Hi, we need a floor-standing coolant distribution unit for data halls with liquid-cooled racks. It stands in the service corridor, pumps clean coolant (25% propylene glycol) through the racks' cold plates and passes the heat to the building's water without mixing the two. Operators set temperature and pressure at the unit, then leave it alone. We expect to build 300 a year at a factory cost of about €110,000 each.

One unit serves 3 MW of racks. They want 1.5 l/min per kW, at least 3 bar left for them, and nothing above 50 microns. The coolant should leave within 5 K of the incoming water, of which the building gives us 5,500 l/min and 2 bar of drop. Both circuits work at up to 8 bar, and pipe walls must stand three times that. Losing one power feed or any one pump can't cost us cooling, and neither can a pump swap or routine cleaning. Leaks have to be caught and reported before they reach the floor or live parts. The corridor gets to 27 °C with a dew point of 17 °C, while the water can arrive at 10 °C; the coolant must never leave below the dew point.

Keep it within 3.7 m wide, 1.9 m deep and 2.6 m high including connections, and 4 t dry. We can reach it from front and back. Covers removed for service must stay under our one-person limit of 25 kg. Everything connects from above: two building pipes of 152.4 x 2.8 mm stainless tube, butt-welded on site, two rack pipes with 6 in ASME BPE clamp ends, two 400 V three-phase feeds and a data line. It should also show from down the corridor that it's on.

# The design

## What 3 MW asks of a 6 in pipe

The racks need 3,000 × 1.5 = 4,500 l/min. I rate the unit at 5,250 l/min and 3.5 MW, which leaves 17% in hand. The coolant then warms by about 10 K.

The connections are fixed at 6 in. Their bore is 146.8 mm, so the coolant runs at 87.5 l/s ÷ 16,900 mm² = 5.2 m/s. That is fast, and it costs pressure. Everything between the connections should therefore be short, and wider where it can be.

A pump that gives 6 bar has 3 bar to spend inside the unit. It does 5,250 × 6 ÷ 600 = 52.5 kW of hydraulic work, so it needs a 75 kW motor.

## Choices that shape the layout

| Question | Taken | Alternative | Why the alternative loses |
|---|---|---|---|
| Pumps | Two, each for the full flow, one on each feed | Three at half flow | Two of the three share a feed. If it fails, half the flow is left |
| Exchangers | Three brazed plate units with 4 in ports | Two | Port speed at 5,250 l/min is 5.9 m/s instead of 3.9 |
| Headers | 8 in tube | 6 in tube | Coolant runs at 5.2 m/s instead of 3.0. Velocity pressure, which upsets the split between branches, triples from 4.5 to 13.6 kPa |
| Joints | Grooved couplings, two bolts each | Flanges, eight bolts or more | 38 joints take 76 bolts instead of over 300, and a flange takes up no misalignment |
| Filters | Lying above the motors | On the floor between them | The motors leave 150 mm; a filter shell is 305 mm wide |
| Base sides | Channel with a square tube welded on | Channel alone | It yields when lifted (see below) |

The exchangers, whose brazed plates keep the two liquids apart, stand at the left, with water headers on their outer side and coolant headers on their inner side. The pumps lie at the right. The electrical cabinet takes the front middle, behind the only hinged door.

## Two branches that can be shut alone

Each branch has a hand valve, pump, check valve, filter and second hand valve. With both valves shut, one branch can be opened while the other carries the load. The check valve stops coolant running back through an idle pump.

The filter basket is a 50 micron mesh, about 630 mm long. It draws out sideways into the 680 mm between the shell's mouth and the end wall. Two T-shaped trestles between the pumps carry both filters. A drip pan under each filter catches what spills when its lid opens.

On the water side, a ball valve of Cv 650 sets the flow. It takes about 0.27 bar at 4,900 l/min, 18% of the estimated 1.5 bar. It throttles when the coolant nears the dew point. Both powered valves take 90 s to shut, to avoid water hammer. Whether 18% and 90 s keep the coolant above the dew point when the racks' load drops has to be worked out. If not, a quicker three-way valve must replace the ball valve.

## Pipe walls at 24 bar

Plain 6 in tube sees 2.4 × 149.6 ÷ (2 × 2.8) = 64 MPa. The headers are 203.2 × 4.8 mm. At 24 bar and 170 MPa the plain tube needs only 1.4 mm, so a 140 mm branch hole removes about 200 mm² of needed wall. The spare 3.4 mm beside the hole gives back about twice that. No reinforcing pads are needed.

Flexible couplings at the exchangers, pump inlets and supply header let each gap move 3 mm either way, which takes up the scatter of welded headers.

## Lifting 3.5 t by its base

Swivel rings screw into eight M16 nuts behind the long base rails. Suppose only the outer four carry, 2,720 mm apart, with the mass spread evenly. Each side then bends under 4.6 kN·m. The 76 × 40 × 6 mm channel alone would reach 242 MPa, past the 235 MPa yield of mild steel. With a 76 × 76 × 6 mm tube welded along its open side, the stress is about 88 MPa.

The posts and roof frame are screwed on later, so the heavy plant goes onto an open base.

## Keeping water and 400 V apart

The cabinet is closed towards the plant. Room air comes down one duct from the roof and returns up another, with a fan in each. One running drive sheds about 2 kW, and 150 l/s of air would warm by 2,000 ÷ (150 × 1.2) = 11 K. Two roof fans clear the motors' heat: at half their rated 1,067 l/s, all 7 kW of losses warm the air by 11 K.

Stainless trays cover the floor under the pipework. Each holds about 54 l and has an outlet and a leak-sensing rope. Foam sleeves cover the cold water risers.

The rack pipes' clamps sit above the roof, where drips could run off its edge. Their draw bolts reach 128 mm from the pipe's middle. A pan 270 mm wide, with a 25 mm lip, lies under both and reaches 270 ÷ 2 − 1.5 = 133 mm. It drains through the openings round the two risers into the right tray, whose rope passes below them.

If pressure collapses in both of a circuit's headers at the exchangers, the controller stops the pumps or shuts the water valves. A failed pump doesn't set this off, as both coolant headers then settle at their resting pressure.

## Covers and the lit door

The front has three lift-off panels, each hung on two pins and held by six quarter-turn latches. The widest is a 1.5 mm sheet of 1.84 m² × 11.8 kg/m² = 22 kg, or about 23 kg with its latches and paint. The door carries the touchscreen, where operators can set temperature and pressure once the controller's program is written. Behind it, LED boards light the edges of a 5 mm polycarbonate sheet, which shines through holes in the door.

## Materials and processes at 300 a year

The cost aim keeps 316 stainless to wetted parts. The frame is coated mild steel, and sheet parts need no dedicated press tools.

| Pieces | Material | Process | What it asks of the shape |
|---|---|---|---|
| Rails, beams, girders, trestles | Mild steel channel, tube and plate | Saw or laser, drill in a jig, weld, powder-coat | Stock sections, room for the torch |
| Posts, stands | Mild steel, 3 and 4 mm | Laser, fold, powder-coat | Bend reliefs, holes clear of bends |
| Panels, door, roof | DC01 steel, 1.5 and 2 mm | Laser, fold where needed, powder-coat | Notched corners |
| Cabinet, ducts | Mild steel 3 mm, DC01 1.5 mm | Laser, fold, weld, powder-coat | Open sides for assembly |
| Trays, drip pans, roof pan | 304 stainless, 1.5 and 2 mm | Laser, fold, TIG-weld corners | Corners that close up |
| Headers, shells, pipes | 316 stainless tube | Saw, hole saw, TIG-weld, passivate | Square ends, round holes |
| End caps | 316 stainless, 3 and 4 mm | Spin | Large knuckle radius |
| Bosses | 316 stainless bar | Turn, tap | Flat seal face |
| U-bolts | 304 stainless rod | Thread, bend | One radius |
| Light guide | Polycarbonate | Rout, tap | Rounded inside corners |

Pumps, exchangers, valves, meters, couplings, elbows, weld outlets, drives, latches and hinges are bought.

## Order of assembly

1. Weld the base, roof frame, headers and spools.
2. Lay the trays. Bolt down trestles, stands and exchangers, and hang the drip pans.
3. Couple on headers, valves, pumps and filters, then pressure-test.
4. Screw on the posts, hang in the cabinet, and lower the roof frame. Clamp the risers to it.
5. Fit door, end panels and front panels.
6. Wire and test. Seal the roof pan onto its sheet, then close roof and rear.

## Check against the brief

| Target | Verdict |
|---|---|
| 3 MW, 4,500 l/min | Met on ratings: 3 × 1,170 kW, 5,250 l/min from either pump |
| 3 bar for the racks | To be tested; estimate 3.5 bar |
| Within 5 K; 5,500 l/min and 2 bar of water | To be tested; estimate 3.7 K at 4,900 l/min and 1.5 bar |
| 50 microns | Met by the basket's rating |
| Walls at 24 bar | Met for plain tube at 64 MPa. Header branches, estimated at 140 MPa, and the filter caps' flat centres, at about 171 MPa against a yield of 205 MPa, to be tested. The expansion vessels are rated only 16 bar, behind a 10 bar relief valve |
| Lost feed or pump | Met for pumping power: either pump gives 5,250 l/min from its own feed. The dip in flow at changeover is to be tested. Not shown at 24 V: after a lost feed, one 480 W supply carries up to about 470 W, with the light boards guessed, so larger supplies are needed. The single controller and fuse block remain common weak points: drives and valves must hold their last settings without them, and how has to be worked out |
| Service while running | Met for coolant filters. Missed for the pump swap: each pump can be shut off alone, but rolling one out beside the running one needs a cradle, which has to be worked out (see below). Missed for the water strainer's screen: it flushes under flow, but taking it out stops the water. It needs a second strainer in parallel, each with its own shut-off valves; their room has to be worked out |
| Leaks | Met for drips into the trays, with ropes to report them, and for the clamp joints above the roof, whose drips the roof pan leads into the right tray. Missed for a spray or burst: a tray outlet passes only about 4 l/min. Shrouds round the joints must turn sprays into the trays, which need larger outlets; the shape of the one and the size of the other have to be worked out. A burst at 5,250 l/min would fill a tray in 0.6 s. The controller stops the pumps or shuts the water valves, but what escapes by then still reaches the floor: on the water side 4,900 × 1.5 = 7,350 l, if the flow runs on for the valves' 90 s. Can the corridor have a bund and drain for that? The 400 V parts sit in the closed cabinet and IP55 motors; the cabinet's tightness to spray is to be tested |
| Dew point, 27 °C corridor | Control and cabinet cooling to be tested. Bare water headers, valves, meter and strainer can sweat into the trays and set off the ropes; these parts and the exchangers need foam jackets |
| 3.7 × 1.9 × 2.6 m | Met: 3.31 × 1.67 × 2.31 m over screws, knobs and pipe clamp |
| 4 t dry | Met: 3.5 t estimated, to be weighed |
| Covers under 25 kg | Met: about 23 kg at most. Roof sheets weigh up to about 32 kg, with fan and pan, but stay on in service |
| Connections from above | Met for two weld ends, two clamp ends and three cable entries. Missed for the trays' drains, which connect low down: may they, or must a pump lift them? The larger 24 V supplies would have to carry it too |
| Visible when on | To be tested |
| 300 a year | Not shown: the processes need no dedicated press tools, but the shop hours for about six a week have to be worked out |
| €110,000 | Not costed; quotes and labour must be added up before release. Coated steel, stock tube and bought exchangers serve it |

Two further weaknesses remain. Coolant at 5.2 m/s brings noise and wear, and the fixed pipe size leaves no way round it unless you can take wider connections, which stays open. A pump weighs about 540 kg and is 1,180 mm long, so it must be turned to leave through the 865 mm bay, with lifting gear. The filter above it bars a hoist, so it needs a cradle that rolls it out onto a lift table, on rails that rest on the cross members and not on the tray's thin sheet. Two things have to be checked: the turn beside the running pump, as the posts' flanges narrow the bay to 795 mm, and the height, as the drip pan leaves 68 mm, or 37 under its outlet, and the tray's lip takes 24 of them.

You won't find the second strainer, the shrouds with their larger outlets, the foam jackets, the larger 24 V supplies or the cradle in the model that follows. We can't release it for building until the strainers, the leak protection, the foam jackets, the 24 V supply and the pumps' way out are put right. The drains, the bund and wider connections wait for your answer, which may add a pump.

design.py (build123d, millimetres) builds the pieces and their assembly, and ends with product, the parts list, where each made piece names the folder of its shop programs. Its other words: bodies: what moves as one, the first standing still; joins: how the copies of a body hold; joints: a tree, each at 0 in the pose drawn; cables: drawn only; order: each copy with the way it comes from, and how far; show: about six seconds of the product at work; yearly: how many are made in a year; spec: the ratings, loads, sizes and flows of such a product. Part 1 of 3:

FILE: design.py
"""Floor-standing liquid-to-liquid coolant distribution unit, 3.5 MW."""
from math import cos, radians, sin, sqrt, tan

from build123d import *


# Frame
W, D, H = 3300, 1650, 2060
MID = H / 2
RAIL_H = 76
POST_W, CORNER_W, CORNER_D = 60, 100, 120
POST_T, RAIL_W, RAIL_T, PLATE_T = 3, 40, 6, 4
BAYS = (580, 580, 895, 865)  # clear widths from the left; the third has the door
BAY_X = [-W / 2 + CORNER_W + sum(BAYS[:i]) + i * POST_W + w / 2 for i, w in enumerate(BAYS)]
POST_X = [x + (w + POST_W) / 2 for x, w in zip(BAY_X[:3], BAYS)]
END_BAY = (D - 2 * CORNER_D - POST_W) / 2
POST_HOLES = (30, 55)  # from the top and bottom edges
CORNER_HOLES = ((30, 55), (73, 55), (41, 20), (73, 20))  # from the corner, from the edge
END_HOLES = CORNER_HOLES[1::2]
LIFT_HOLES, LIFT_D = [(s * x, RAIL_H / 2) for s in (-1, 1) for x in (1100, 1360)], 17  # for M16 swivel hoist rings
ANCHOR_X, ANCHOR_PITCH, ANCHOR_Z = 1487, 35, 42
SEAT_Y, SEAT_W, SEAT_HOLE = 27, 35, 22  # the posts' flanges behind the panels
SEAT_Z, STUD_Z = (-850, 0, 850), (-700, 700)
INSET = POST_T + RAIL_W
BAR_L = D - 2 * INSET
GIRDER_L, GIRDER_Y = 2840, INSET - 1.6  # a square tube, its round corners against a base rail's flanges, stiffens it for lifting
MEMBER_L = D - 2 * (GIRDER_Y + RAIL_H)
M2, M5, M6, M12, CLEAR_M6, CLEAR_M12 = 2, 5, 6, 12, 6.6, 13.5
WIDE_M6, SHEET_HOLE, SLOT_PLAY = 7.5, 6.5, 3  # these take up the scatter of welds and bends
CLINCH = {M5: (6.4, 8.7, 2), M6: (8.7, 11, 4)}  # hole, body and height of a clinch nut

# Panels, door and roof
GAP = 3
SKIN, BEND_R, LIP = 1.5, 3, 28
NOTCH = SKIN + BEND_R  # at the corners of a folded panel or tray
PANEL_H = H - 2 * (RAIL_H + GAP)
PANEL_D = SEAT_Y - GAP
SEAL_W, SEAL_T, SEAL_AT = 8, 4, 12
PIN_D, PIN_L = 10, 18  # a lift-off panel hangs on two pins
LATCH_IN, LATCH_Z = 62, (-775, 0, 775)
LATCH_D, LATCH_FLATS, SQUARE = 22, 20, 8
CAM_W, CAM_T, CAM_GRIP, RAMP, RAMP_ANGLE = 24, 4, 15, 2.4, 18
CAM_L = LATCH_IN - SEAT_W + CAM_GRIP
DOOR_X = BAY_X[2]
LOCK_IN, LOCK_Z = 136, (-620, 620)
KEEPER_L, KEEPER_H = LOCK_IN - CAM_L + CAM_GRIP, 160
HINGE, HINGE_Y, HINGE_HOLES = 50, -6, [(15, -14), (15, 14)]
ANVIL_D, PULL, PULL_IN = 11, (100, 40), 150  # holes in the door's lip for the nut press; pulls in the heavy rear panels
HINGE_X = DOOR_X - (BAYS[2] - GAP) / 2
SCREEN_Z, SCREEN, DISPLAY = 442, (426, 275), (358, 208)
SCREEN_BODY, SCREEN_D, VESA = (380, 230), 55, 100  # VESA 100
GUIDE_T, YOKE_T, YOKE_X, PAD_GAP = 5, 3, 207, 2.3
GUIDE_W, GUIDE_Z = 810, (-250, 940)
DOT_D, DOT_PITCH = 9, 31.5
# Each ray of dots: angle, first radius, count; none lie over the door's folded edges
DOT_RAYS = [(-12, 188, 1), (5.5, 166, 4), (14, 256, 4), (14, 445, 4), (17, 410, 1), (23, 190, 18), (27.5, 597, 5),
            (29, 408, 6), (29, 660, 4), (32, 255, 5), (32, 603, 4), (35, 416, 6), (36.5, 610, 1), (41, 232, 12),
            (46.5, 416, 4), (50, 253, 5), (53, 410, 3), (59, 281, 6), (65, 408, 1), (68, 254, 4), (76, 262, 1)]
BOARD, BOARD_T, BOARD_HOLES = (540, 22), 1.6, [(x, -6) for x in (-225, -75, 75, 225)]
BOARD_AT = [Pos(s * GUIDE_W / 2, z) * Rot(0, 0, -90 * s) for s in (-1, 1) for z in (30, 600)]  # astride the guide's side edges
BOARD_SCREWS = [tuple((place * Pos(hole)).position)[:2] for place in BOARD_AT for hole in BOARD_HOLES]
ROOF_T, ROOF_W, ROOF_HOLES = 2, 1096, (-450, 450)
ROOF_EDGE = POST_T + RAIL_W / 2
FAN_W, FAN_D, FAN_CIRCLE, FAN_X = 280, 255, 295, (335, 1160)

# Pipework: stainless tube, with grooved couplings inside the unit and ASME BPE clamp ferrules on the roof
TUBE = {4: (101.6, 2.1), 6: (152.4, 2.8), 8: (203.2, 4.8), 12: (304.8, 6)}  # size: outside, wall
RIM_D, RIM_T, TAPER, BEAD_D, BEAD_R, BEAD_DEPTH, BEAD_GAP, FERRULE_L = 167, 5.6, 20, 156.5, 2, 1.6, 2, 38  # ASME BPE 6 in ferrule
COUPLING = {4: (2.1, 14), 6: (2.2, 15), 12: (2.8, 22)}  # AWWA C606 grooves: depth, and the housing's height over the tube
LAND, GROOVE_W, JOINT, GASKET_T, NIPPLE_L, NECK = 16, 10, 3, 6, 45, 32
PAD_T, SPLIT, BOLT_R = 20, 1, {size: TUBE[size][0] / 2 + high + 17 for size, (_, high) in COUPLING.items()}  # a housing's bolt pads
KEY_PLAY = {"Rigid": 0, "Flexible": JOINT / 2}  # a flexible coupling lets its gap open or shut by 3
FOAM = 14
ELBOW_R = 1.5 * TUBE[6][0]
PRIMARY_X, PRIMARY_Y, PRIMARY_TOP = -1387, (260, 1240), 2308  # inlet, outlet
SECONDARY_X, SECONDARY_Y, SECONDARY_TOP = 1467, (485, 1165), 2296  # supply, return
NOZZLE, OVERRUN = 150, 120  # header axis to nozzle face, tube past the last nozzle
REACH = {size: NOZZLE + (TUBE[size][0] - TUBE[8][0]) / 2 for size in (8, 12)}
NOZZLES = {"Small nozzle": (4, 8), "Large nozzle": (6, 8), "Filter nozzle": (6, 12)}  # its size, and its drum's
PORT_HOLE = {4: 97, 6: 140}  # hole saws
CAP_T, CAP_FLAT, CAP_CROWN, CAP_ANGLE, CAP_SKIRT = {8: 3, 12: 4}, 26, 150, 22, 12
BOSS_HOLE, BOSS_D, BOSS_Z, G34, G34_CORE, G34_PITCH, G34_L, G34_DEPTH = 38, 37.7, (96, 136), 26.44, 24.6, 1.814, 16, 20  # G3/4
VALVE_L, CHECK_L, METER_L, CONTROL_L, STEM_L, BALL_R, BALL_BORE = 150, 180, 266, 220, 180, 85, 110

TRAY_W, TRAY_Y, TRAY_LIP = 1590, (105, D - 105), 25
TRAY_OUTLET, OUTLET_D, TAIL_Z, TAIL_L = (1555, 160), 15, 18, 50
ROOF_PAN = (270, 950)  # under the rack pipes' clamps, whichever way their draw bolts point
DECK = RAIL_H + SKIN
HX, HX_PORT, HX_NECK, HX_BOLT = (500, 304, 1080), (75, 410), 50, (278, 110)
HX_Y = (D / 2 - 340, D / 2, D / 2 + 340)
HX_REACH = NOZZLE + JOINT + HX_NECK + HX[0] / 2
HX_X, COOLANT_X = PRIMARY_X + HX_REACH, PRIMARY_X + 2 * HX_REACH
PUMP_X, PUMP_Y, PUMP_AXIS, PUMP_IN, PUMP_OUT = 200, (660, 1300), 280, 160, 300  # either pump alone meets the duty
MOTOR_D, MOTOR_AT, PUMP_BOLT, FOOT_T, TERMINAL_AT = 490, 700, 205, 12, 430
LOW = DECK + PUMP_AXIS
HIGH = LOW + 2 * HX_PORT[1]
STAND_H, STAND_W, STAND_L = PUMP_AXIS + HX_PORT[1] - HX[2] / 2, 80, 1000
STRAINER_L = HIGH - LOW + CONTROL_L - VALVE_L - METER_L - 2 * JOINT
SUPPLY_X = SECONDARY_X - ELBOW_R - NIPPLE_L - METER_L - 2 * JOINT - NOZZLE
FILTER_Z = LOW + PUMP_OUT + CHECK_L + 2 * JOINT + REACH[12]
FILTER_SPAN = SUPPLY_X - PUMP_X
FILTER_L = FILTER_SPAN + 2 * OVERRUN
FILTER_SEAT, FILTER_BORE, BASKET_D, RING_T, LID_T = 230, 180, 220, 20, 20
RING_GAP, NIB = 1, (50, 6, 20)  # room round the seat for the scatter of the shell's bore; a nib's foot, height and slope
LEAD_IN, EDGE, O_RING, O_RING_Z = (3, 8), 1.5, (173, 4), -14  # the basket seals in its seat
SUPPLY_Z = FILTER_Z + REACH[12] + VALVE_L + 2 * JOINT + NOZZLE
RETURN_Z = HIGH + NOZZLE + VALVE_L + 2 * JOINT + NIPPLE_L + ELBOW_R
RISER_Z = HIGH + NOZZLE + CONTROL_L + 2 * JOINT + NIPPLE_L
SUCTION_X = COOLANT_X + NOZZLE + VALVE_L + 2 * JOINT + NIPPLE_L
STOOL_AT, STOOL_W, STOOL_L = (PRIMARY_X, 400), 60, 120
VESSEL_D, VESSEL_H, VESSEL_NECK = 250, 400, 120
STAND_X = (HX_X - HX_BOLT[0], HX_X + HX_BOLT[0])
TANK_X, TANK_Y = (HX_X, STAND_X[1]), 215
PUMP_BOLTS = [(x, y + s * PUMP_BOLT) for x in (PUMP_X, PUMP_X + MOTOR_AT) for y in PUMP_Y for s in (-1, 1)]

# Two T-shaped trestles between the pumps carry the filters, and a drip pan over each motor
TRESTLE_X, TRESTLE_Y, LEG, SOLE, SOLE_BOLT, ARM_L = (380, 660), sum(PUMP_Y) / 2, (40, 80, 4), (80, 160), 62, 1100
ARM_Z = FILTER_Z - TUBE[12][0] / 2 - RAIL_H
LEG_L = ARM_Z - DECK - FOOT_T
PAN_X, PAN_W, PAN_H, PAN_T, PAN_RIM, PAN_SCREW, PAN_OUTLET = (340, 1280), 400, 40, 2, 29, 216, 1250
SOLE_BOLTS = [(x, TRESTLE_Y + s * SOLE_BOLT) for x in TRESTLE_X for s in (-1, 1)]
FLOOR_BOLTS = [(x, y) for x in STAND_X for y in HX_Y[::2]] + [(x, TANK_Y) for x in TANK_X] + [STOOL_AT] + PUMP_BOLTS + SOLE_BOLTS
MEMBER_X = sorted({x for x, _ in FLOOR_BOLTS} | {0, 1350})

# M12 U-bolts hang the return run, hold each riser on a roof beam, and hold each filter on its trestles
SADDLE_T, SADDLE_H, NUT_ROOM, BEAM_X = 15, 30, 26, (-ROOF_W / 2, ROOF_W / 2, -950, 120, 950)
BOW_R = {size: (TUBE[size][0] + M12) / 2 for size in (6, 12)}
RISER_REACH, CLAMP_Z = TUBE[6][0] / 2 + SADDLE_T, H - RAIL_H / 2
U_BOLTS = {"Pipe hanger": (BOW_R[6], H - RAIL_H + NUT_ROOM - RETURN_Z), "Riser clamp": (BOW_R[6], RISER_REACH + NUT_ROOM),
           "Filter clamp": (BOW_R[12], TUBE[12][0] / 2 + NUT_ROOM)}  # radius, length of the legs
HANGER_AT = (BEAM_X[1], SECONDARY_Y[1], RETURN_Z)

UP, DOWN, RIGHT, LEFT, FRONT, BACK = Rot(), Rot(180, 0, 0), Rot(0, 90, 0), Rot(0, -90, 0), Rot(90, 0, 0), Rot(-90, 0, 0)
FLIP, SPIN = Rot(0, 180, 0), Rot(0, 0, 180)
WATER_PORTS = [("Small nozzle", y + HX_PORT[0], RIGHT) for y in HX_Y]
COOLANT_PORTS = [("Small nozzle", y - HX_PORT[0], LEFT) for y in HX_Y]
HEADERS = {  # x and z of the axis; each port's fitting, y and way
    "Inlet header": (PRIMARY_X, LOW, WATER_PORTS + [("Large nozzle", PRIMARY_Y[0], UP), ("Sensor", 730, UP), ("Drain valve", PRIMARY_Y[0], DOWN)]),
    "Outlet header": (PRIMARY_X, HIGH, WATER_PORTS + [("Large nozzle", PRIMARY_Y[1], UP), ("Relief valve", 500, SPIN), ("Air vent", 600, UP), ("Sensor", 730, UP)]),
    "Return header": (COOLANT_X, HIGH, COOLANT_PORTS + [("Large nozzle", SECONDARY_Y[1], UP), ("Air vent", 500, UP), ("Sensor", 800, UP)]),
    "Suction header": (COOLANT_X, LOW, COOLANT_PORTS + [("Large nozzle", y, RIGHT) for y in PUMP_Y] + [("Expansion vessel", y, UP) for y in (580, 860, 1140)]
                       + [("Fill valve", 410, UP), ("Air vent", 1305, UP), ("Sensor", 1370, UP), ("Drain valve", 340, DOWN)]),
    "Supply header": (SUPPLY_X, SUPPLY_Z, [("Large nozzle", y, DOWN) for y in PUMP_Y] + [("Large nozzle", SECONDARY_Y[0], RIGHT)]
                      + [("Relief valve", 560, UP), ("Air vent", 680, UP), ("Sensor", 860, UP), ("Sensor", 960, UP)]),
}
FILTER_PORTS = [("Filter nozzle", 0, DOWN), ("Filter nozzle", FILTER_SPAN, UP), ("Sensor", 0, UP), ("Air vent", -70, UP), ("Air vent", 320, UP),
                ("Drain valve", FILTER_SPAN, FLIP)]  # the sensor reads the pump's head and, against the supply's, the filter's drop

# Electrical cabinet behind the door; x from the door's middle, z from half height
BOX_W, BOX_D, BOX_H, BOX_T = BAYS[2] + POST_W, 330, 1800, 3
BOX_Y = SEAT_Y + POST_T
BACKPLATE = BOX_Y + BOX_D - BOX_T
GRIP = {"Latch knob": BOX_Y, "Lock barrel": BOX_Y + BOX_T}  # from a panel's face to its cam
FEED_X, DATA_X, FEED_Y, GLAND_D, GLAND_AF, CABLE_D = (-272, 272), 80, 310, 50, 58, 32
DRIVE, DRIVE_X, DRIVE_Z, DRIVE_HOLES = (280, 600, 250), (-280, 280), -30, (220, 630)
DIN_Z, DIN_L, DIN_HOLES = 680, 800, (-310, 0, 310)
MODULES = {  # on the rail: width, height and depth, and the x of each
    "Mains terminals": ((80, 100, 75), FEED_X), "Breaker": ((76, 130, 75), (-352, 352)), "Control breaker": ((36, 90, 75), (-210, 210)),
    "Power supply": ((60, 125, 130), (-160, 160)), "Controller": ((216, 110, 80), (0,)), "Dew point sensor": ((18, 90, 75), (119,)),
    "Branch fuses": ((18, 90, 75), (-119,))}
EARTH, EARTH_Z, EARTH_HOLES, EARTH_LUGS, EARTH_T = (300, 25), -600, (-135, 135), (-100, -60, -20, 20, 60, 100), 12
MOTOR_LEAD, MOTOR_LEAD_Y, OUTLET_Z = 90, 160, -480  # a motor cable leaves its drive right of the middle, and has room to bend into its gland
OUTLETS = [(-90, OUTLET_Z), (DRIVE_X[1] + MOTOR_LEAD, OUTLET_Z), (-60, 830)]  # two motor cables and the signal loom
STUD_AT, PANEL_STUD_Z, BASE_STUD_Y = (-330, -500), -780, 35  # earth studs on the door, the lift-off panels and the base
LOOM_Y, LIP_SCREWS = 560, [(x, 60) for x in (-300, 300)]
# The cabinet is shut against the plant. Room air comes down one duct from the roof and goes back up the other; their fans work in series
DUCT_W, DUCT_D, DUCT_SILL, BLOWER, BLOWER_D = 320, 130, 130, 230, 190
DUCTS = {"Inlet duct": (-310, -730), "Outlet duct": (185, 440)}  # x and z of each one's fan

ON = (Align.CENTER, Align.CENTER, Align.MIN)
FACE = Plane.XZ  # sketches on it read as from the front; a negative depth goes into the unit


# ---------------------------------------------------------------- shared features
def bend_radius(t):
    return max(BEND_R, 2 * t - 4)


def folded(plane, points, t, length):
    """Sheet folded square along points on its middle, centred on the plane."""
    points, middle = [Vector(p) for p in points], bend_radius(t) + t / 2
    ways = [(b - a).normalized() for a, b in zip(points, points[1:])]
    bends = [(p + (v - u) * middle, u, v) for p, u, v in zip(points[1:], ways, ways[1:])]  # centre, way in, way out
    with BuildPart() as part:
        with BuildSketch(plane):
            with BuildLine():
                ends = []
                for side in (-t / 2, t / 2):
                    last, end = (p + Vector(0, 0, side).cross(u) for p, u in ((points[0], ways[0]), (points[-1], ways[-1])))
                    ends.append((last, end))
                    for centre, u, v in bends:
                        r = middle - side * u.cross(v).Z
                        Line(last, centre - v * r)
                        ThreePointArc(centre - v * r, centre + (u - v).normalized() * r, last := centre + u * r)
                    Line(last, end)
                for a, b in zip(*ends):
                    Line(a, b)
            make_face()
        extrude(amount=length / 2, both=True)
    return part.part


def holes(plane, points, d, depth):
    """Round holes to a depth on both sides of the plane."""
    with Locations(plane), Locations(*points):
        Cylinder(d / 2, 2 * depth, mode=Mode.SUBTRACT)


def slots(plane, points, width, depth, turn=0):
    """Short slots to a depth on both sides of the plane."""
    with BuildSketch(plane) as sketch:
        with Locations(*points):
            SlotCenterToCenter(SLOT_PLAY, width, rotation=turn)
    extrude(sketch.sketch, amount=depth, both=True, mode=Mode.SUBTRACT)


def rod(d, start, end, place=UP, mode=Mode.ADD):
    """A cylinder from start to end along the place's z."""
    with Locations(place * Pos(0, 0, (start + end) / 2)):
        Cylinder(d / 2, abs(end - start), mode=mode)


def block(x, y, z, mode=Mode.ADD):
    """A box between two values of x, y and z."""
    with Locations([(sum(x) / 2, sum(y) / 2, sum(z) / 2)]):
        Box(*(abs(a - b) for a, b in (x, y, z)), mode=mode)


def turned(points):
    """An outline of (radius, z), revolved about z."""
    with BuildPart() as part:
        with BuildSketch(Plane.XZ):
            Polygon(*points, align=None)
        revolve(axis=Axis.Z)
    return part.part


def bore(size):
    return TUBE[size][0] - 2 * TUBE[size][1]


def grooved(size, length):
    """A grooved end whose face is z = 0, with its tube below; in thin tube the groove is rolled, and stands proud inside."""
    d, root, groove = TUBE[size][0], TUBE[size][0] - 2 * COUPLING[size][0], (-LAND - GROOVE_W, -LAND)
    with BuildPart() as part:
        rod(d, -length, 0)
        rod(d, *groove, mode=Mode.SUBTRACT)
        rod(root, *groove)
        rod(min(bore(size), root - 2 * min(TUBE[size][1], 3)), -length, 0, mode=Mode.SUBTRACT)
        for z in ((-length, groove[0] - 3), (groove[1] + 3, 0)):
            rod(bore(size), *z, mode=Mode.SUBTRACT)
    return part.part


# ---------------------------------------------------------------- frame
def channel(length):
    """Rail section along x: web at y = 0, flanges toward +y, outer edge of the frame at z = 0."""
    with BuildPart() as part:
        block((-length / 2, length / 2), (0, RAIL_W), (0, RAIL_H))
        block((-length / 2, length / 2), (RAIL_T, RAIL_W), (RAIL_T, RAIL_H - RAIL_T), Mode.SUBTRACT)
    return part.part


def long_rail():
    """Tapped for posts on either hand, so that one rail serves front and rear."""
    with BuildPart() as part:
        add(channel(W - 4 * POST_T))
        holes(FACE, [(s * x, z) for s in (-1, 1) for x in POST_X for z in POST_HOLES], M6, RAIL_T)
        holes(FACE, [(s * (W / 2 - x), z) for s in (-1, 1) for x, z in CORNER_HOLES], M6, RAIL_T)
    return part.part


def make_base_rail():
    with BuildPart() as part:
        add(long_rail())
        holes(FACE, LIFT_HOLES, LIFT_D, RAIL_T)
        holes(FACE, [(s * ANCHOR_X + i * ANCHOR_PITCH, ANCHOR_Z) for s in (-1, 1) for i in (-1, 0, 1)], CLEAR_M6, RAIL_T)
    return part.part


def make_top_rail():
    with BuildPart() as part:
        add(long_rail())
        holes(Plane.XY, [(i * ROOF_W + x, RAIL_W / 2) for i in (-1, 0, 1) for x in ROOF_HOLES], M6, RAIL_T)
    return part.part


def make_end_rail():
    with BuildPart() as part:
        add(channel(BAR_L))
        holes(FACE, [(0, z) for z in POST_HOLES] + [(s * (D / 2 - y), z) for s in (-1, 1) for y, z in END_HOLES], M6, RAIL_T)
    return part.part


def box_tube(w, h, wall, length):
    with BuildPart() as part:
        with BuildSketch():
            RectangleRounded(w, h, 2 * wall)
            RectangleRounded(w - 2 * wall, h - 2 * wall, wall, mode=Mode.SUBTRACT)
        extrude(amount=length)
    return part.part


def make_base_girder():
    return box_tube(RAIL_H, RAIL_H, RAIL_T, GIRDER_L)

def make_cross_member():
    """Carries the plant in the base."""
    with BuildPart() as part:
        add(channel(MEMBER_L))
        holes(Plane.XY.offset(RAIL_H), [(y - D / 2, RAIL_W / 2) for y in {y for _, y in FLOOR_BOLTS}], CLEAR_M12, RAIL_T)
    return part.part


def make_roof_beam():
    """Carries the roof sheets; the pipe hanger goes through its flange, the riser clamps through its web."""
    with BuildPart() as part:
        add(channel(BAR_L))
        for leg in (-BOW_R[6], BOW_R[6]):
            holes(Plane.XY.offset(RAIL_H), [(HANGER_AT[1] + leg - D / 2, RAIL_W / 2)], CLEAR_M12, RAIL_T)
            holes(FACE, [(y + leg - D / 2, RAIL_H / 2) for y in PRIMARY_Y + SECONDARY_Y], CLEAR_M12, RAIL_T)
    return part.part


def make_anchor_bracket():
    t = RAIL_T
    with BuildPart() as part:
        add(folded(Plane.YZ, [(t / 2, 60), (t / 2, t / 2), (92, t / 2)], t, 100))
        holes(FACE, [(i * ANCHOR_PITCH, ANCHOR_Z - RAIL_T) for i in (-1, 0, 1)], M6, t)
        holes(Plane.XY, [(0, 62)], 18, t)  # M16 floor anchor, over levelling shims, midway between rail and tray
    return part.part


def post_leg(edge):
    """Middle line of a post from its face at x = edge back to the tip of its seat flange."""
    x, y = edge - POST_T / 2, SEAT_Y + POST_T / 2
    return [(x, POST_T / 2), (x, y), (edge + SEAT_W, y)]


LEG_H = H - 2 * RAIL_H - 2
TAB_Z = [(s * (LEG_H / 2 + POST_T), s * MID) for s in (-1, 1)]  # the ends that lap over the rails, beyond a bend relief
SEAT = FACE.offset(-SEAT_Y)

def post(*seat_holes):
    half, leg = POST_W / 2, post_leg(POST_W / 2)
    with BuildPart() as part:
        add(folded(Plane.XY, [(-x, y) for x, y in leg[::-1]] + leg, POST_T, LEG_H))
        block((2 * POST_T - half, half - 2 * POST_T), (0, POST_T), (-MID, MID))
        for z in TAB_Z:
            block((-half, half), (0, POST_T), z)
        holes(FACE, [(0, s * (MID - z)) for s in (-1, 1) for z in POST_HOLES], WIDE_M6, POST_T)
        for heights, d in seat_holes:
            holes(SEAT, [(s * (half + SEAT_HOLE), z) for s in (-1, 1) for z in heights], d, POST_T)
    return part.part


def make_post():
    return post((SEAT_Z, CLINCH[M6][0]), (STUD_Z, M6))


def make_end_post():
    return post((SEAT_Z, SHEET_HOLE))


def make_hinge_post():
    with BuildPart() as part:
        add(make_post())
        holes(FACE, [(HINGE_X - POST_X[1] - x, z + dz) for z in LATCH_Z for x, dz in HINGE_HOLES], CLINCH[M5][0], POST_T)
    return part.part


def make_corner_post():
    m, end = POST_T / 2, Plane.YZ
    with BuildPart() as part:
        add(folded(Plane.XY, [(y, x) for x, y in post_leg(CORNER_D)[::-1]] + [(m, m)] + post_leg(CORNER_W), POST_T, LEG_H))
        add(folded(Plane.XY, [(m, CORNER_D - 2 * POST_T), (m, m), (CORNER_W - 2 * POST_T, m)], POST_T, H))
        for z in TAB_Z:
            block((2 * POST_T, CORNER_W), (0, POST_T), z)
            block((0, POST_T), (2 * POST_T, CORNER_D), z)
        holes(FACE, [(x, s * (MID - z)) for s in (-1, 1) for x, z in CORNER_HOLES], WIDE_M6, POST_T)
        holes(end, [(y, s * (MID - z)) for s in (-1, 1) for y, z in END_HOLES], WIDE_M6, POST_T)
        holes(SEAT, [(CORNER_W + SEAT_HOLE, z) for z in SEAT_Z], CLINCH[M6][0], POST_T)
        holes(end.offset(SEAT_Y), [(CORNER_D + SEAT_HOLE, z) for z in SEAT_Z], SHEET_HOLE, POST_T)
    return part.part


# ---------------------------------------------------------------- panels, door, roof
def pan(bay, depth):
    """A panel with its face at y = 0, four returns, and lips along both sides."""
    w, m = bay - 2 * GAP, SKIN / 2
    x, y, z = w / 2 - m, depth - m, PANEL_H / 2 - m
    with BuildPart() as part:
        add(folded(Plane.XY, [(LIP - w / 2, y), (-x, y), (-x, m), (x, m), (x, y), (w / 2 - LIP, y)], SKIN, PANEL_H - 2 * NOTCH))
        add(folded(Plane.YZ, [(depth, -z), (m, -z), (m, z), (depth, z)], SKIN, w - 2 * NOTCH))
    return part.part


def side_points(bay, inset, heights):
    return [(s * (bay / 2 - inset), z) for s in (-1, 1) for z in heights]


def front_panel(bay):
    with BuildPart() as part:
        add(pan(bay, PANEL_D))
        with Locations(*[FACE * Pos(p) for p in side_points(bay, LATCH_IN, LATCH_Z)]):
            add(barrel(0.4), mode=Mode.SUBTRACT)
        slots(FACE.offset(-PANEL_D), side_points(bay, SEAT_HOLE, SEAT_Z[2:]), PIN_D + 0.4, SKIN)
    return part.part


def make_narrow_panel():
    return front_panel(BAYS[0])


def make_wide_panel():
    return front_panel(BAYS[3])


def make_end_panel():
    with BuildPart() as part:
        add(pan(END_BAY, SEAT_Y))
        holes(SEAT, side_points(END_BAY, SEAT_HOLE, SEAT_Z), 3.7, SKIN)
    return part.part


def pulls(bay):
    return side_points(bay, PULL_IN, [0] if bay > BAYS[0] else [])


def rear_panel(bay):
    """Hangs on two pins and is screwed through its lips, with holes in its face for the hex key; air comes in low down."""
    with BuildPart() as part:
        add(pan(bay, SEAT_Y))
        slots(SEAT, side_points(bay, SEAT_HOLE, SEAT_Z[1:2]), PIN_D + 0.4, SKIN)
        slots(SEAT, side_points(bay, SEAT_HOLE, SEAT_Z[::2]), CLEAR_M6, SKIN)
        holes(FACE, side_points(bay, SEAT_HOLE, SEAT_Z[::2]), 14, SKIN)
        with BuildSketch(FACE):
            with Locations((0, -650)), GridLocations(220, 18, 2, 12):
                SlotOverall(200, 8)
            for p in pulls(bay):
                with Locations(p):
                    Rectangle(PULL[0] + 0.4, PULL[1] + 0.4)
        extrude(amount=-SKIN, mode=Mode.SUBTRACT)
    return part.part


def make_narrow_rear_panel():
    return rear_panel(BAYS[0])


def make_middle_rear_panel():
    return rear_panel(BAYS[2])


def make_wide_rear_panel():
    return rear_panel(BAYS[3])


def dots():
    """Two fans of light holes that run out from the screen's middle, as far as the light guide reaches."""
    for side in (-1, 1):
        for angle, first, count in DOT_RAYS:
            for r in (side * (first + i * DOT_PITCH) for i in range(count)):
                x, z = r * sin(radians(angle)), SCREEN_Z - r * cos(radians(angle))
                if z < GUIDE_Z[1] - DOT_D:
                    yield x, z


LOCKS = [(BAYS[2] / 2 - LOCK_IN, z) for z in LOCK_Z]
DOOR_HINGE_HOLES = [(HINGE_X - DOOR_X + x, z + dz) for z in LATCH_Z for x, dz in HINGE_HOLES]


def make_door():
    with BuildPart() as part:
        add(pan(BAYS[2], PANEL_D))
        with BuildSketch(FACE):
            with Locations((0, SCREEN_Z)):
                RectangleRounded(SCREEN_BODY[0] + 24, SCREEN_BODY[1] + 24, 5)  # light passes round the screen into the halo
        extrude(amount=-SKIN, mode=Mode.SUBTRACT)
        holes(FACE, list(dots()), DOT_D, SKIN)
        holes(FACE, DOOR_HINGE_HOLES, CLINCH[M5][0], SKIN)
        holes(FACE.offset(-PANEL_D), DOOR_HINGE_HOLES, ANVIL_D, SKIN)
        with Locations(*[FACE * Pos(p) for p in LOCKS]):
            add(barrel(0.4), mode=Mode.SUBTRACT)
    return part.part


def make_light_guide():
    """Light-scattering polycarbonate, lit through both side edges, so that it glows behind every dot and round the screen."""
    with BuildPart() as part:
        with BuildSketch(FACE):
            with Locations((0, sum(GUIDE_Z) / 2)):
                RectangleRounded(GUIDE_W, GUIDE_Z[1] - GUIDE_Z[0], 5)
            with Locations((0, SCREEN_Z)):
                RectangleRounded(SCREEN_BODY[0] + 1, SCREEN_BODY[1] + 1, 3, mode=Mode.SUBTRACT)
        extrude(amount=-GUIDE_T)
        holes(FACE, LOCKS[1:], 50, GUIDE_T)
        holes(FACE, BOARD_SCREWS, M2, GUIDE_T)
    return part.part


def make_halo():
    with BuildPart() as part:
        with BuildSketch(FACE):
            RectangleRounded(SCREEN[0] + 12, SCREEN[1] + 12, 10)
            RectangleRounded(SCREEN_BODY[0] + 1, SCREEN_BODY[1] + 1, 3, mode=Mode.SUBTRACT)
        extrude(amount=GUIDE_T)
    return part.part


VESA_HOLES = [(x * VESA / 2, z * VESA / 2) for x in (-1, 1) for z in (-1, 1)]


def make_screen_yoke():
    """Draws the screen back against the halo; its feet squeeze rubber pads on the light guide."""
    x, foot, back = YOKE_X, SKIN + GUIDE_T + PAD_GAP + YOKE_T / 2, SCREEN_D + YOKE_T / 2
    with BuildPart() as part:
        add(folded(Plane.XY, [(-x - 22, foot), (-x, foot), (-x, back), (x, back), (x, foot), (x + 22, foot)], YOKE_T, 140))
        holes(FACE.offset(-SCREEN_D), VESA_HOLES, 4.5, YOKE_T)
    return part.part


def make_light_board():
    with BuildPart() as part:
        Box(*BOARD, BOARD_T, align=ON)
        holes(Plane.XY, BOARD_HOLES, M2 + 0.2, BOARD_T)
    return part.part


def make_panel_cam():
    """Swings behind a post's seat flange, or on the door behind a keeper."""
    with BuildPart() as part:
        with BuildSketch():
            with Locations((CAM_L / 2 - CAM_W / 4, 0)):
                RectangleRounded(CAM_L + CAM_W / 2, CAM_W, 2)
            Rectangle(SQUARE + 0.2, SQUARE + 0.2, mode=Mode.SUBTRACT)
        extrude(amount=-CAM_T)
        for slope in (Rot(RAMP_ANGLE, 0, 0), Rot(0, RAMP_ANGLE, 0)):  # ramps along the leading edge and the tip squeeze the foam
            split(bisect_by=Plane(Pos(CAM_L, -CAM_W / 2, -RAMP) * slope), keep=Keep.BOTTOM)
    return part.part


def make_seal_strip():
    """Soft foam that keeps a panel or the door tight on its cams."""
    with BuildPart() as part:
        block((-SEAL_W / 2, SEAL_W / 2), (-SEAL_T, 0), (-PANEL_H / 2, PANEL_H / 2))
    return part.part


def roof(index, openings):
    """One of three roof sheets; openings are (x, y, diameter) in the unit."""
    with BuildPart() as part:
        block((0.5 - ROOF_W / 2, ROOF_W / 2 - 0.5), (POST_T, D - POST_T), (0, ROOF_T))
        slots(Plane.XY, [(x, y) for x in ROOF_HOLES for y in (ROOF_EDGE, D - ROOF_EDGE)], CLEAR_M6, ROOF_T, 90)
        for x, y, d in openings:
            holes(Plane.XY, [(x - index * ROOF_W, y)], d, ROOF_T)
    return part.part


FAN_SCREWS = [(x * FAN_CIRCLE / sqrt(8), y * FAN_CIRCLE / sqrt(8)) for x in (-1, 1) for y in (-1, 1)]
INLETS = [(DOOR_X + x, FEED_Y) for x in (*FEED_X, DATA_X)]


def fan_openings(x):
    return [(x, D / 2, FAN_D)] + [(x + dx, D / 2 + dy, CLEAR_M6) for dx, dy in FAN_SCREWS]


def make_left_roof():
    return roof(-1, [(PRIMARY_X, y, TUBE[6][0] + 2 * FOAM + 1) for y in PRIMARY_Y])


def make_middle_roof():
    with BuildPart() as part:
        add(roof(0, fan_openings(FAN_X[0]) + [(x, y, GLAND_D) for x, y in INLETS]))
        with BuildSketch():  # a grille over each duct
            with Locations(*[(DOOR_X + x, BOX_Y + BOX_D + DUCT_D / 2) for x, _ in DUCTS.values()]), GridLocations(104, 8, 3, 15):
                SlotOverall(99, 5)
        extrude(amount=ROOF_T, mode=Mode.SUBTRACT)
    return part.part


def make_right_roof():
    return roof(1, fan_openings(FAN_X[1]) + [(SECONDARY_X, y, RIM_D + 3) for y in SECONDARY_Y])


# ---------------------------------------------------------------- trays, stands and cabinet
def basin(length, width, depth, t, rim=0):
    """A folded tray whose long sides may turn out as rims. Its corners meet within 0.3 and are TIG-welded shut, notch and all."""
    x, y, m, notch = (length - t) / 2, (width - t) / 2, t / 2, t + bend_radius(t)
    side, top = ([(y, m), (y, depth - m), (y + rim, depth - m)], depth - notch - 0.5) if rim else ([(y, m), (y, depth)], depth)
    with BuildPart() as part:
        add(folded(Plane.XZ, [(-x, top), (-x, m), (x, m), (x, top)], t, width - 2 * notch))
        add(folded(Plane.YZ, [(-u, z) for u, z in side[::-1]] + side, t, length - 2 * notch))
        for s in (-1, 1):
            block((s * (x - m), s * (x + m)), (m + 0.2 - y, y - m - 0.2), (notch + 0.5, top))
            block((m + 0.2 - x, x - m - 0.2), (s * (y - m), s * (y + m)), (notch + 0.5, top))
    return part.part


def tray(side):
    with BuildPart() as part:
        add(basin(TRAY_W, TRAY_Y[1] - TRAY_Y[0], TRAY_LIP, SKIN))
        holes(Plane.XY, [(x - side * TRAY_W / 2, y - D / 2) for x, y in FLOOR_BOLTS if x * side > 0], CLEAR_M12, SKIN)
        holes(Plane.XY, [(side * (TRAY_OUTLET[0] - TRAY_W / 2), TRAY_OUTLET[1] - D / 2)], OUTLET_D, SKIN)
    return part.part


def make_left_tray():
    return tray(-1)


def make_right_tray():
    return tray(1)


HX_BOLT_Y = [y + s * HX_BOLT[1] for y in HX_Y for s in (-1, 1)]


def stand(width, height, length, floor_holes, top_holes=()):
    """A channel on its side, with its web toward +x."""
    t, x = PLATE_T, width / 2
    with BuildPart() as part:
        add(folded(Plane.XZ, [(-x + 10, t / 2), (x, t / 2), (x, height - t / 2), (-x + 10, height - t / 2)], t, length))
        holes(Plane.XY, [(0, y) for y in floor_holes] + [(0, y, height) for y in top_holes], CLEAR_M12, t)
    return part.part


def make_exchanger_stand():
    return stand(STAND_W, STAND_H, STAND_L, [y - D / 2 for y in HX_Y[::2]], [y - D / 2 for y in HX_BOLT_Y])


def make_header_stool():
    """Carries the inlet header under its meter, strainer and riser."""
    return stand(STOOL_W, PUMP_AXIS - TUBE[8][0] / 2, STOOL_L, [0])


def make_trestle_sole():
    """Shimmed until the arm meets the filters."""
    with BuildPart() as part:
        Box(*SOLE, FOOT_T, align=ON)
        holes(Plane.XY, [(0, s * SOLE_BOLT) for s in (-1, 1)], CLEAR_M12, FOOT_T)
        holes(Plane.XY, [(0, 0)], CLEAR_M12, FOOT_T)  # vents the leg
    return part.part


def make_trestle_leg():
    return box_tube(*LEG, LEG_L)


def make_trestle_arm():
    with BuildPart() as part:
        add(channel(ARM_L))
        for z, across, d in ((RAIL_H, BOW_R[12], CLEAR_M12), (0, PAN_SCREW, M6)):
            holes(Plane.XY.offset(z), [(y - TRESTLE_Y + s * across, RAIL_W / 2) for y in PUMP_Y for s in (-1, 1)], d, RAIL_T)
    return part.part


def make_roof_pan():
    """Catches the drips of the rack pipes' clamps; they leave through the openings round the risers, into the right tray."""
    with BuildPart() as part:
        add(basin(*ROOF_PAN, TRAY_LIP, SKIN))
        holes(Plane.XY, [(0, y - sum(SECONDARY_Y) / 2) for y in SECONDARY_Y], RIM_D + 3, SKIN)
    return part.part


def make_drip_pan():
    """Roofs a motor under its filter's lid, drain and valve."""
    middle = sum(PAN_X) / 2
    with BuildPart() as part:
        add(basin(PAN_X[1] - PAN_X[0], PAN_W, PAN_H, PAN_T, PAN_RIM))
        holes(Plane.XY.offset(PAN_H), [(x - middle, s * PAN_SCREW) for x in TRESTLE_X for s in (-1, 1)], WIDE_M6, PAN_T)
        holes(Plane.XY, [(PAN_OUTLET - middle, 0)], OUTLET_D, PAN_T)
    return part.part


DRIVE_SCREWS = [(x * DRIVE_HOLES[0] / 2, z * DRIVE_HOLES[1] / 2) for x in (-1, 1) for z in (-1, 1)]
BLOWER_SCREWS = [(x * (BLOWER / 2 - 15), z * (BLOWER / 2 - 15)) for x in (-1, 1) for z in (-1, 1)]
FLANGE_SCREWS = ([(x + dx, DRIVE_Z + dz) for x in DRIVE_X for dx, dz in DRIVE_SCREWS]
                 + [(x + dx, z + dz) for x, z in DUCTS.values() for dx, dz in BLOWER_SCREWS])
PLATE_NUTS = FLANGE_SCREWS + [(x, DIN_Z) for x in DIN_HOLES] + [(x, EARTH_Z) for x in EARTH_HOLES]


def make_cabinet_back():
    """Backplate, top and floor in one; it opens only into its glands and its two ducts."""
    z, back = (BOX_H - BOX_T) / 2, FACE.offset(-BACKPLATE)
    with BuildPart() as part:
        add(folded(Plane.YZ, [(BOX_Y + 10, -z), (BACKPLATE + BOX_T / 2, -z), (BACKPLATE + BOX_T / 2, z), (BOX_Y + 10, z)], BOX_T, BOX_W - 2 * BOX_T))
        holes(back, list(DUCTS.values()), BLOWER_D, BOX_T)
        holes(Plane.XY.offset(z), [(x, FEED_Y) for x in (*FEED_X, DATA_X)], GLAND_D + 0.5, BOX_T)
        holes(Plane.XY, LIP_SCREWS, CLINCH[M6][0], BOX_H)
        holes(back, OUTLETS, GLAND_D + 0.5, BOX_T)
        holes(back, PLATE_NUTS, CLINCH[M6][0], BOX_T)
    return part.part


def make_cabinet_lip():
    """Shuts the gap between the cabinet's top or floor and the rail."""
    m, top = SKIN / 2, LEG_H / 2 - BOX_H / 2
    with BuildPart() as part:
        add(folded(Plane.YZ, [(BOX_Y + m, top), (BOX_Y + m, m), (BOX_Y + 45, m)], SKIN, BOX_W))
        block((-10, 10), (0, 2 * BOX_Y), (top - 20, top), Mode.SUBTRACT)  # over the base's earth stud
        holes(Plane.XY, LIP_SCREWS, WIDE_M6, SKIN)
    return part.part


def duct(name):
    """Runs down the backplate from the roof, at z = 0, to a sill under its fan."""
    length, x, y, m = MID - DUCTS[name][1] + DUCT_SILL, (DUCT_W - SKIN) / 2, DUCT_D - SKIN / 2, SKIN / 2
    with BuildPart() as part:
        add(folded(Plane.XY.offset((NOTCH - length) / 2), [(-x, 0), (-x, y), (x, y), (x, 0)], SKIN, length - NOTCH))
        add(folded(Plane.YZ, [(y, 0), (y, m - length), (0, m - length)], SKIN, DUCT_W - 2 * NOTCH))
        block((m + 0.2 - x, x - m - 0.2), (0, DUCT_D - NOTCH - 0.5), (-length, SKIN - length))  # the corner notches stay open as weep holes
        for s in (-1, 1):
            block((s * (x - m), s * (x + m)), (0, DUCT_D - NOTCH - 0.5), (SKIN + 0.2 - length, 0))
    return part.part


def make_inlet_duct():
    return duct("Inlet duct")


def make_outlet_duct():
    return duct("Outlet duct")


def make_duct_front():
    """A duct's fourth wall, above the cabinet."""
    with BuildPart() as part:
        block((SKIN - DUCT_W / 2, DUCT_W / 2 - SKIN), (0, SKIN), (BOX_H / 2 - MID - 20, 0))
    return part.part


def make_cabinet_side():
    m = BOX_T / 2
    with BuildPart() as part:
        add(folded(Plane.XY, [(m, BOX_D), (m, m), (POST_W / 2 + SEAT_W, m)], BOX_T, BOX_H))
        for z in LOCK_Z:
            block((POST_W / 2, POST_W / 2 + KEEPER_L), (0, BOX_T), (z - KEEPER_H / 2, z + KEEPER_H / 2))  # keepers for the door's cams
        holes(FACE, [(POST_W / 2 + SEAT_HOLE, z) for z in STUD_Z], WIDE_M6, BOX_T)
    return part.part


def make_earth_bar():
    with BuildPart() as part:
        Box(*EARTH, EARTH_T, align=ON)
        holes(Plane.XY, [(x, 0) for x in EARTH_HOLES], CLEAR_M6, EARTH_T)
        holes(Plane.XY, [(x, 0) for x in EARTH_LUGS], M6, EARTH_T)
    return part.part


# ---------------------------------------------------------------- pipework
def tube(size, length):
    with BuildPart() as part:
        rod(TUBE[size][0], 0, length)
        rod(bore(size), 0, length, mode=Mode.SUBTRACT)
    return part.part

def span(ports):
    """Where the tube of a header or filter starts and ends."""
    nozzles = [y for fitting, y, _ in ports if fitting in NOZZLES]
    return min(nozzles) - OVERRUN, max(nozzles) + OVERRUN


def port_hole(fitting):
    return PORT_HOLE[NOZZLES[fitting][0]] if fitting in NOZZLES else BOSS_HOLE


def drum(ports, size=8):
    """A tube along y, opened for its nozzles and bosses; its wall is heavy enough to do without pads round them."""
    start, end = span(ports)
    with BuildPart() as part:
        with Locations(BACK):
            add(tube(size, end - start))
        for fitting, y, way in ports:
            rod(port_hole(fitting), 0, REACH[size], Pos(0, y - start, 0) * way, Mode.SUBTRACT)
    return part.part


def make_inlet_header():
    return drum(HEADERS["Inlet header"][2])


def make_outlet_header():
    return drum(HEADERS["Outlet header"][2])


def make_return_header():
    return drum(HEADERS["Return header"][2])

def make_suction_header():
    return drum(HEADERS["Suction header"][2])


def make_supply_header():
    return drum(HEADERS["Supply header"][2])


def make_filter_shell():
    return drum(FILTER_PORTS, 12)


def cap_line(size, inset):
    """A dished cap's line, this far inside its outer face, from the crown at z = 0 up to the rim."""
    a, (flat, dish) = radians(CAP_ANGLE), (r * size / 8 for r in (CAP_FLAT, CAP_CROWN))
    knuckle = (TUBE[size][0] / 2 - flat - dish * sin(a)) / (1 - sin(a))
    with BuildLine() as line:
        middle = Line((0, inset), (flat, inset))
        crown = JernArc(middle @ 1, middle % 1, dish - inset, CAP_ANGLE)
        corner = JernArc(crown @ 1, crown % 1, knuckle - inset, 90 - CAP_ANGLE)
        Line(corner @ 1, corner @ 1 + (0, CAP_SKIRT))
    return line.wire()


CAP_H = {size: (cap_line(size, 0) @ 1).Y for size in CAP_T}


def cap(size):
    outer, inner = cap_line(size, 0), cap_line(size, CAP_T[size])
    with BuildPart() as part:
        with BuildSketch(Plane.XZ):
            with BuildLine():
                add([outer, inner])
                Line(outer @ 0, inner @ 0)
                Line(outer @ 1, inner @ 1)
            make_face()
        revolve(axis=Axis.Z)
    return part.part


def make_dished_cap():
    return cap(8)


def make_filter_cap():
    return cap(12)


def make_boss():
    length = BOSS_Z[1] - BOSS_Z[0]
    with BuildPart() as part:
        rod(BOSS_D, -length, 0)
        rod(G34_CORE, -length, 0, mode=Mode.SUBTRACT)
        rod(G34, -G34_DEPTH, 0, mode=Mode.SUBTRACT)
    return part.part


def make_filter_seat():
    """Three nibs, dressed to suit the shell, centre it and keep the gap even; the weld fills the gap all round."""
    r, rim, (flare, lead) = FILTER_BORE / 2, bore(12) / 2 - RING_GAP, LEAD_IN
    with BuildPart() as part:
        add(turned([(r + EDGE, 0), (rim, 0), (rim, RING_T), (r + flare, RING_T), (r, RING_T - lead), (r, EDGE)]))
        with BuildSketch():
            with PolarLocations(rim - RING_GAP, 3):
                Trapezoid(*NIB, rotation=-90)
            Circle(bore(12) / 2 - 0.1, mode=Mode.INTERSECT)
        extrude(amount=RING_T)
    return part.part


PIPES = {"Primary riser": PRIMARY_TOP - RISER_Z,
         "Supply riser": SECONDARY_TOP - FERRULE_L - SUPPLY_Z - ELBOW_R,
         "Return riser": SECONDARY_TOP - FERRULE_L - RETURN_Z - ELBOW_R,
         "Return run": SECONDARY_X - COOLANT_X - 2 * ELBOW_R,
         "Suction pipe": PUMP_X - PUMP_IN - JOINT - NIPPLE_L - SUCTION_X}
ENDS = {"Grooved nipple": NIPPLE_L, "Ferrule": FERRULE_L}
SLEEVES = {"Insulation": PRIMARY_TOP - CLAMP_Z - SADDLE_H / 2, "Lower insulation": CLAMP_Z - SADDLE_H / 2 - RISER_Z - 10}


def make_primary_riser():
    return tube(6, PIPES["Primary riser"])  # plain end, butt-welded on site with its sleeve cut back


def make_supply_riser():
    return tube(6, PIPES["Supply riser"])


def make_return_riser():
    return tube(6, PIPES["Return riser"])


def make_return_run():
    return tube(6, PIPES["Return run"])


def make_suction_pipe():
    return tube(6, PIPES["Suction pipe"])


def u_bolt(radius, length):
    """Its bow lies under the origin, and its M12 legs point along z."""
    with BuildPart() as part:
        with BuildLine(Plane.YZ) as path:
            bow = CenterArc((0, 0), radius, 180, 180)
            for end in (0, 1):
                Line(bow @ end, bow @ end + (0, length))
        with BuildSketch(Plane.XY.offset(length)):
            with Locations((0, radius)):
                Circle(M12 / 2)
        sweep(path=path.wire())
    return part.part


def make_pipe_hanger():
    return u_bolt(*U_BOLTS["Pipe hanger"])


def make_riser_clamp():
    return u_bolt(*U_BOLTS["Riser clamp"])


def make_filter_clamp():
    return u_bolt(*U_BOLTS["Filter clamp"])


def sleeve(length):
    with BuildPart() as part:
        rod(TUBE[6][0] + 2 * FOAM, 0, length)
        rod(TUBE[6][0], 0, length, mode=Mode.SUBTRACT)
    return part.part


def make_insulation():
    return sleeve(SLEEVES["Insulation"])


def make_lower_insulation():
    return sleeve(SLEEVES["Lower insulation"])


# ---------------------------------------------------------------- bought: fluid parts
def make_elbow():
    """Leaves the origin along z and turns toward +x."""
    with BuildPart() as part:
        with BuildSketch():
            Circle(TUBE[6][0] / 2)
            Circle(bore(6) / 2, mode=Mode.SUBTRACT)
        revolve(axis=Axis((ELBOW_R, 0, 0), (0, 1, 0)), revolution_arc=90)
    return part.part


def make_nozzle(size, on):
    """A grooved weld outlet, shaped to sit on a drum."""
    reach = REACH[on]
    with BuildPart() as part:
        add(grooved(size, reach + 1 - sqrt(TUBE[on][0] ** 2 - TUBE[size][0] ** 2) / 2))
        rod(TUBE[on][0], -reach, reach, Pos(0, 0, -reach) * BACK, Mode.SUBTRACT)
    return part.part


def make_filter_lid():
    with BuildPart() as part:
        add(grooved(12, NECK))
        rod(bore(12), -LID_T, 0)
        block((-70, 70), (-8, 8), (-LID_T - 45, -LID_T))  # handle
        block((-58, 58), (-8, 8), (-LID_T - 33, -LID_T), Mode.SUBTRACT)
    return part.part


def make_gasket(size):
    """A ring over both tube ends, drawn free: the coupling squeezes it by a seventh."""
    inner, outer = TUBE[size][0] / 2 - 0.5, TUBE[size][0] / 2 + GASKET_T + 0.5
    return turned([(inner, -LAND), (outer, -LAND), (outer, LAND), (inner, LAND)])


def make_coupling(kind, size):
    """The +x half of a housing, with a key in each tube's groove; its bolt goes through the +y pad, and the -y pad holds a captive nut."""
    r, (depth, high), play = TUBE[size][0] / 2, COUPLING[size], KEY_PLAY[kind]
    near, far = JOINT / 2 + LAND + play, JOINT / 2 + LAND + GROOVE_W - play
    side = [(r + GASKET_T, LAND), (r + 0.5, LAND), (r + 0.5, near), (r - depth, near), (r - depth, far), (r + high / 2, far), (r + high, LAND)]
    with BuildPart() as part:
        add(turned(side + [(a, -z) for a, z in side[::-1]]))
        for s, d in ((1, CLEAR_M12), (-1, M12)):
            block((0, PAD_T), (s * (r + GASKET_T + 1), s * (BOLT_R[size] + 15)), (-LAND, LAND))
            holes(Plane.YZ, [(s * BOLT_R[size], 0)], d, PAD_T)
        split(bisect_by=Plane.YZ.offset(SPLIT / 2))
    return part.part


def flange_t(r):
    """Thickness of a ferrule's tapered flange at a radius."""
    return RIM_T + (RIM_D / 2 - r) * tan(radians(TAPER))


def make_ferrule():
    """Its sealing face is z = 0, with its tube below."""
    r, rim, inner = TUBE[6][0] / 2, RIM_D / 2, bore(6) / 2
    with BuildPart() as part:
        add(turned([(inner, 0), (rim, 0), (rim, -RIM_T), (r, -flange_t(r)), (r, -FERRULE_L), (inner, -FERRULE_L)]))
        fillet(part.edges().filter_by(GeomType.CIRCLE).filter_by(lambda e: abs(e.center().Z + flange_t(r)) < 0.01), 2)
        with Locations((0, 0, BEAD_R - BEAD_DEPTH)):
            Torus(BEAD_D / 2, BEAD_R, mode=Mode.SUBTRACT)
    return part.part


def make_clamp():
    """The +x half of a hinged V-ring; its hinge lies toward +y, its draw bolt toward -y."""
    inner, root, outer, half = TUBE[6][0] / 2 + 2, RIM_D / 2 + 1.5, RIM_D / 2 + 8, 12
    vee = [(r, BEAD_GAP / 2 + flange_t(r)) for r in (inner, root)]
    with BuildPart() as part:
        add(turned([(inner, half), (outer, half), (outer, -half), (inner, -half)] + [(r, -z) for r, z in vee] + vee[::-1]))
        block((0, 10), (outer - 3, outer + 12), (-half, half))
        block((2, 12), (3 - outer, -outer - 36), (-half, half))
        rod(9.5, 0, 12, Pos(0, -outer - 22, 0) * RIGHT)
        rod(17, 12, 22, Pos(0, -outer - 22, 0) * RIGHT)
        split(bisect_by=Plane.YZ)
    return part.part


def make_pipe_saddle():
    """Lies between a riser, along x, and its beam."""
    with BuildPart() as part:
        for half, t in ((50, 2 * SADDLE_T), (BOW_R[6] + M12, 10)):  # its seat, and ears for the U-bolt
            block((-SADDLE_H / 2, SADDLE_H / 2), (-half, half), (RISER_REACH - t, RISER_REACH))
        rod(TUBE[6][0], -SADDLE_H, SADDLE_H, RIGHT, Mode.SUBTRACT)
        holes(Plane.XY, [(0, -BOW_R[6]), (0, BOW_R[6])], M12 + 0.5, RISER_REACH)
    return part.part


def inline(length, d, neck=NECK):
    """A 6 in unit from z = 0 to length, with a thicker body between two grooved ends."""
    with BuildPart() as part:
        with Locations(DOWN, Pos(0, 0, length)):
            add(grooved(6, neck))
        rod(d, neck, length - neck)
        rod(bore(6), neck, length - neck, mode=Mode.SUBTRACT)
    return part.part.rotate(Axis.Z, 90)


def stem(length):
    """A valve's stem points to +x."""
    return Pos(0, 0, length / 2) * RIGHT


STEM = stem(VALVE_L)


def valve_body(length=VALVE_L):
    with BuildPart() as part:
        add(inline(length, 200))
        rod(40, 90, STEM_L, stem(length))
        rod(16.1, -90, STEM_L, stem(length), Mode.SUBTRACT)
    return part.part


def powered_valve(length):
    """Its geared actuator takes 90 s from open to shut, so that the water doesn't hammer."""
    with BuildPart() as part:
        add(valve_body(length))
        block((STEM_L, STEM_L + 160), (-110, 110), (length / 2 - 70, length / 2 + 90))
        fillet(part.edges().filter_by(Axis.X).filter_by(lambda e: e.length > 150), 20)
    return part.part


def make_valve_disc():
    """Drawn open."""
    with BuildPart() as part:
        with Locations((0, 0, VALVE_L / 2)):
            Sphere(bore(6) / 2 - 0.05)
            Box(200, 10, 200, mode=Mode.INTERSECT)
        rod(16, -90, STEM_L, STEM)
    return part.part
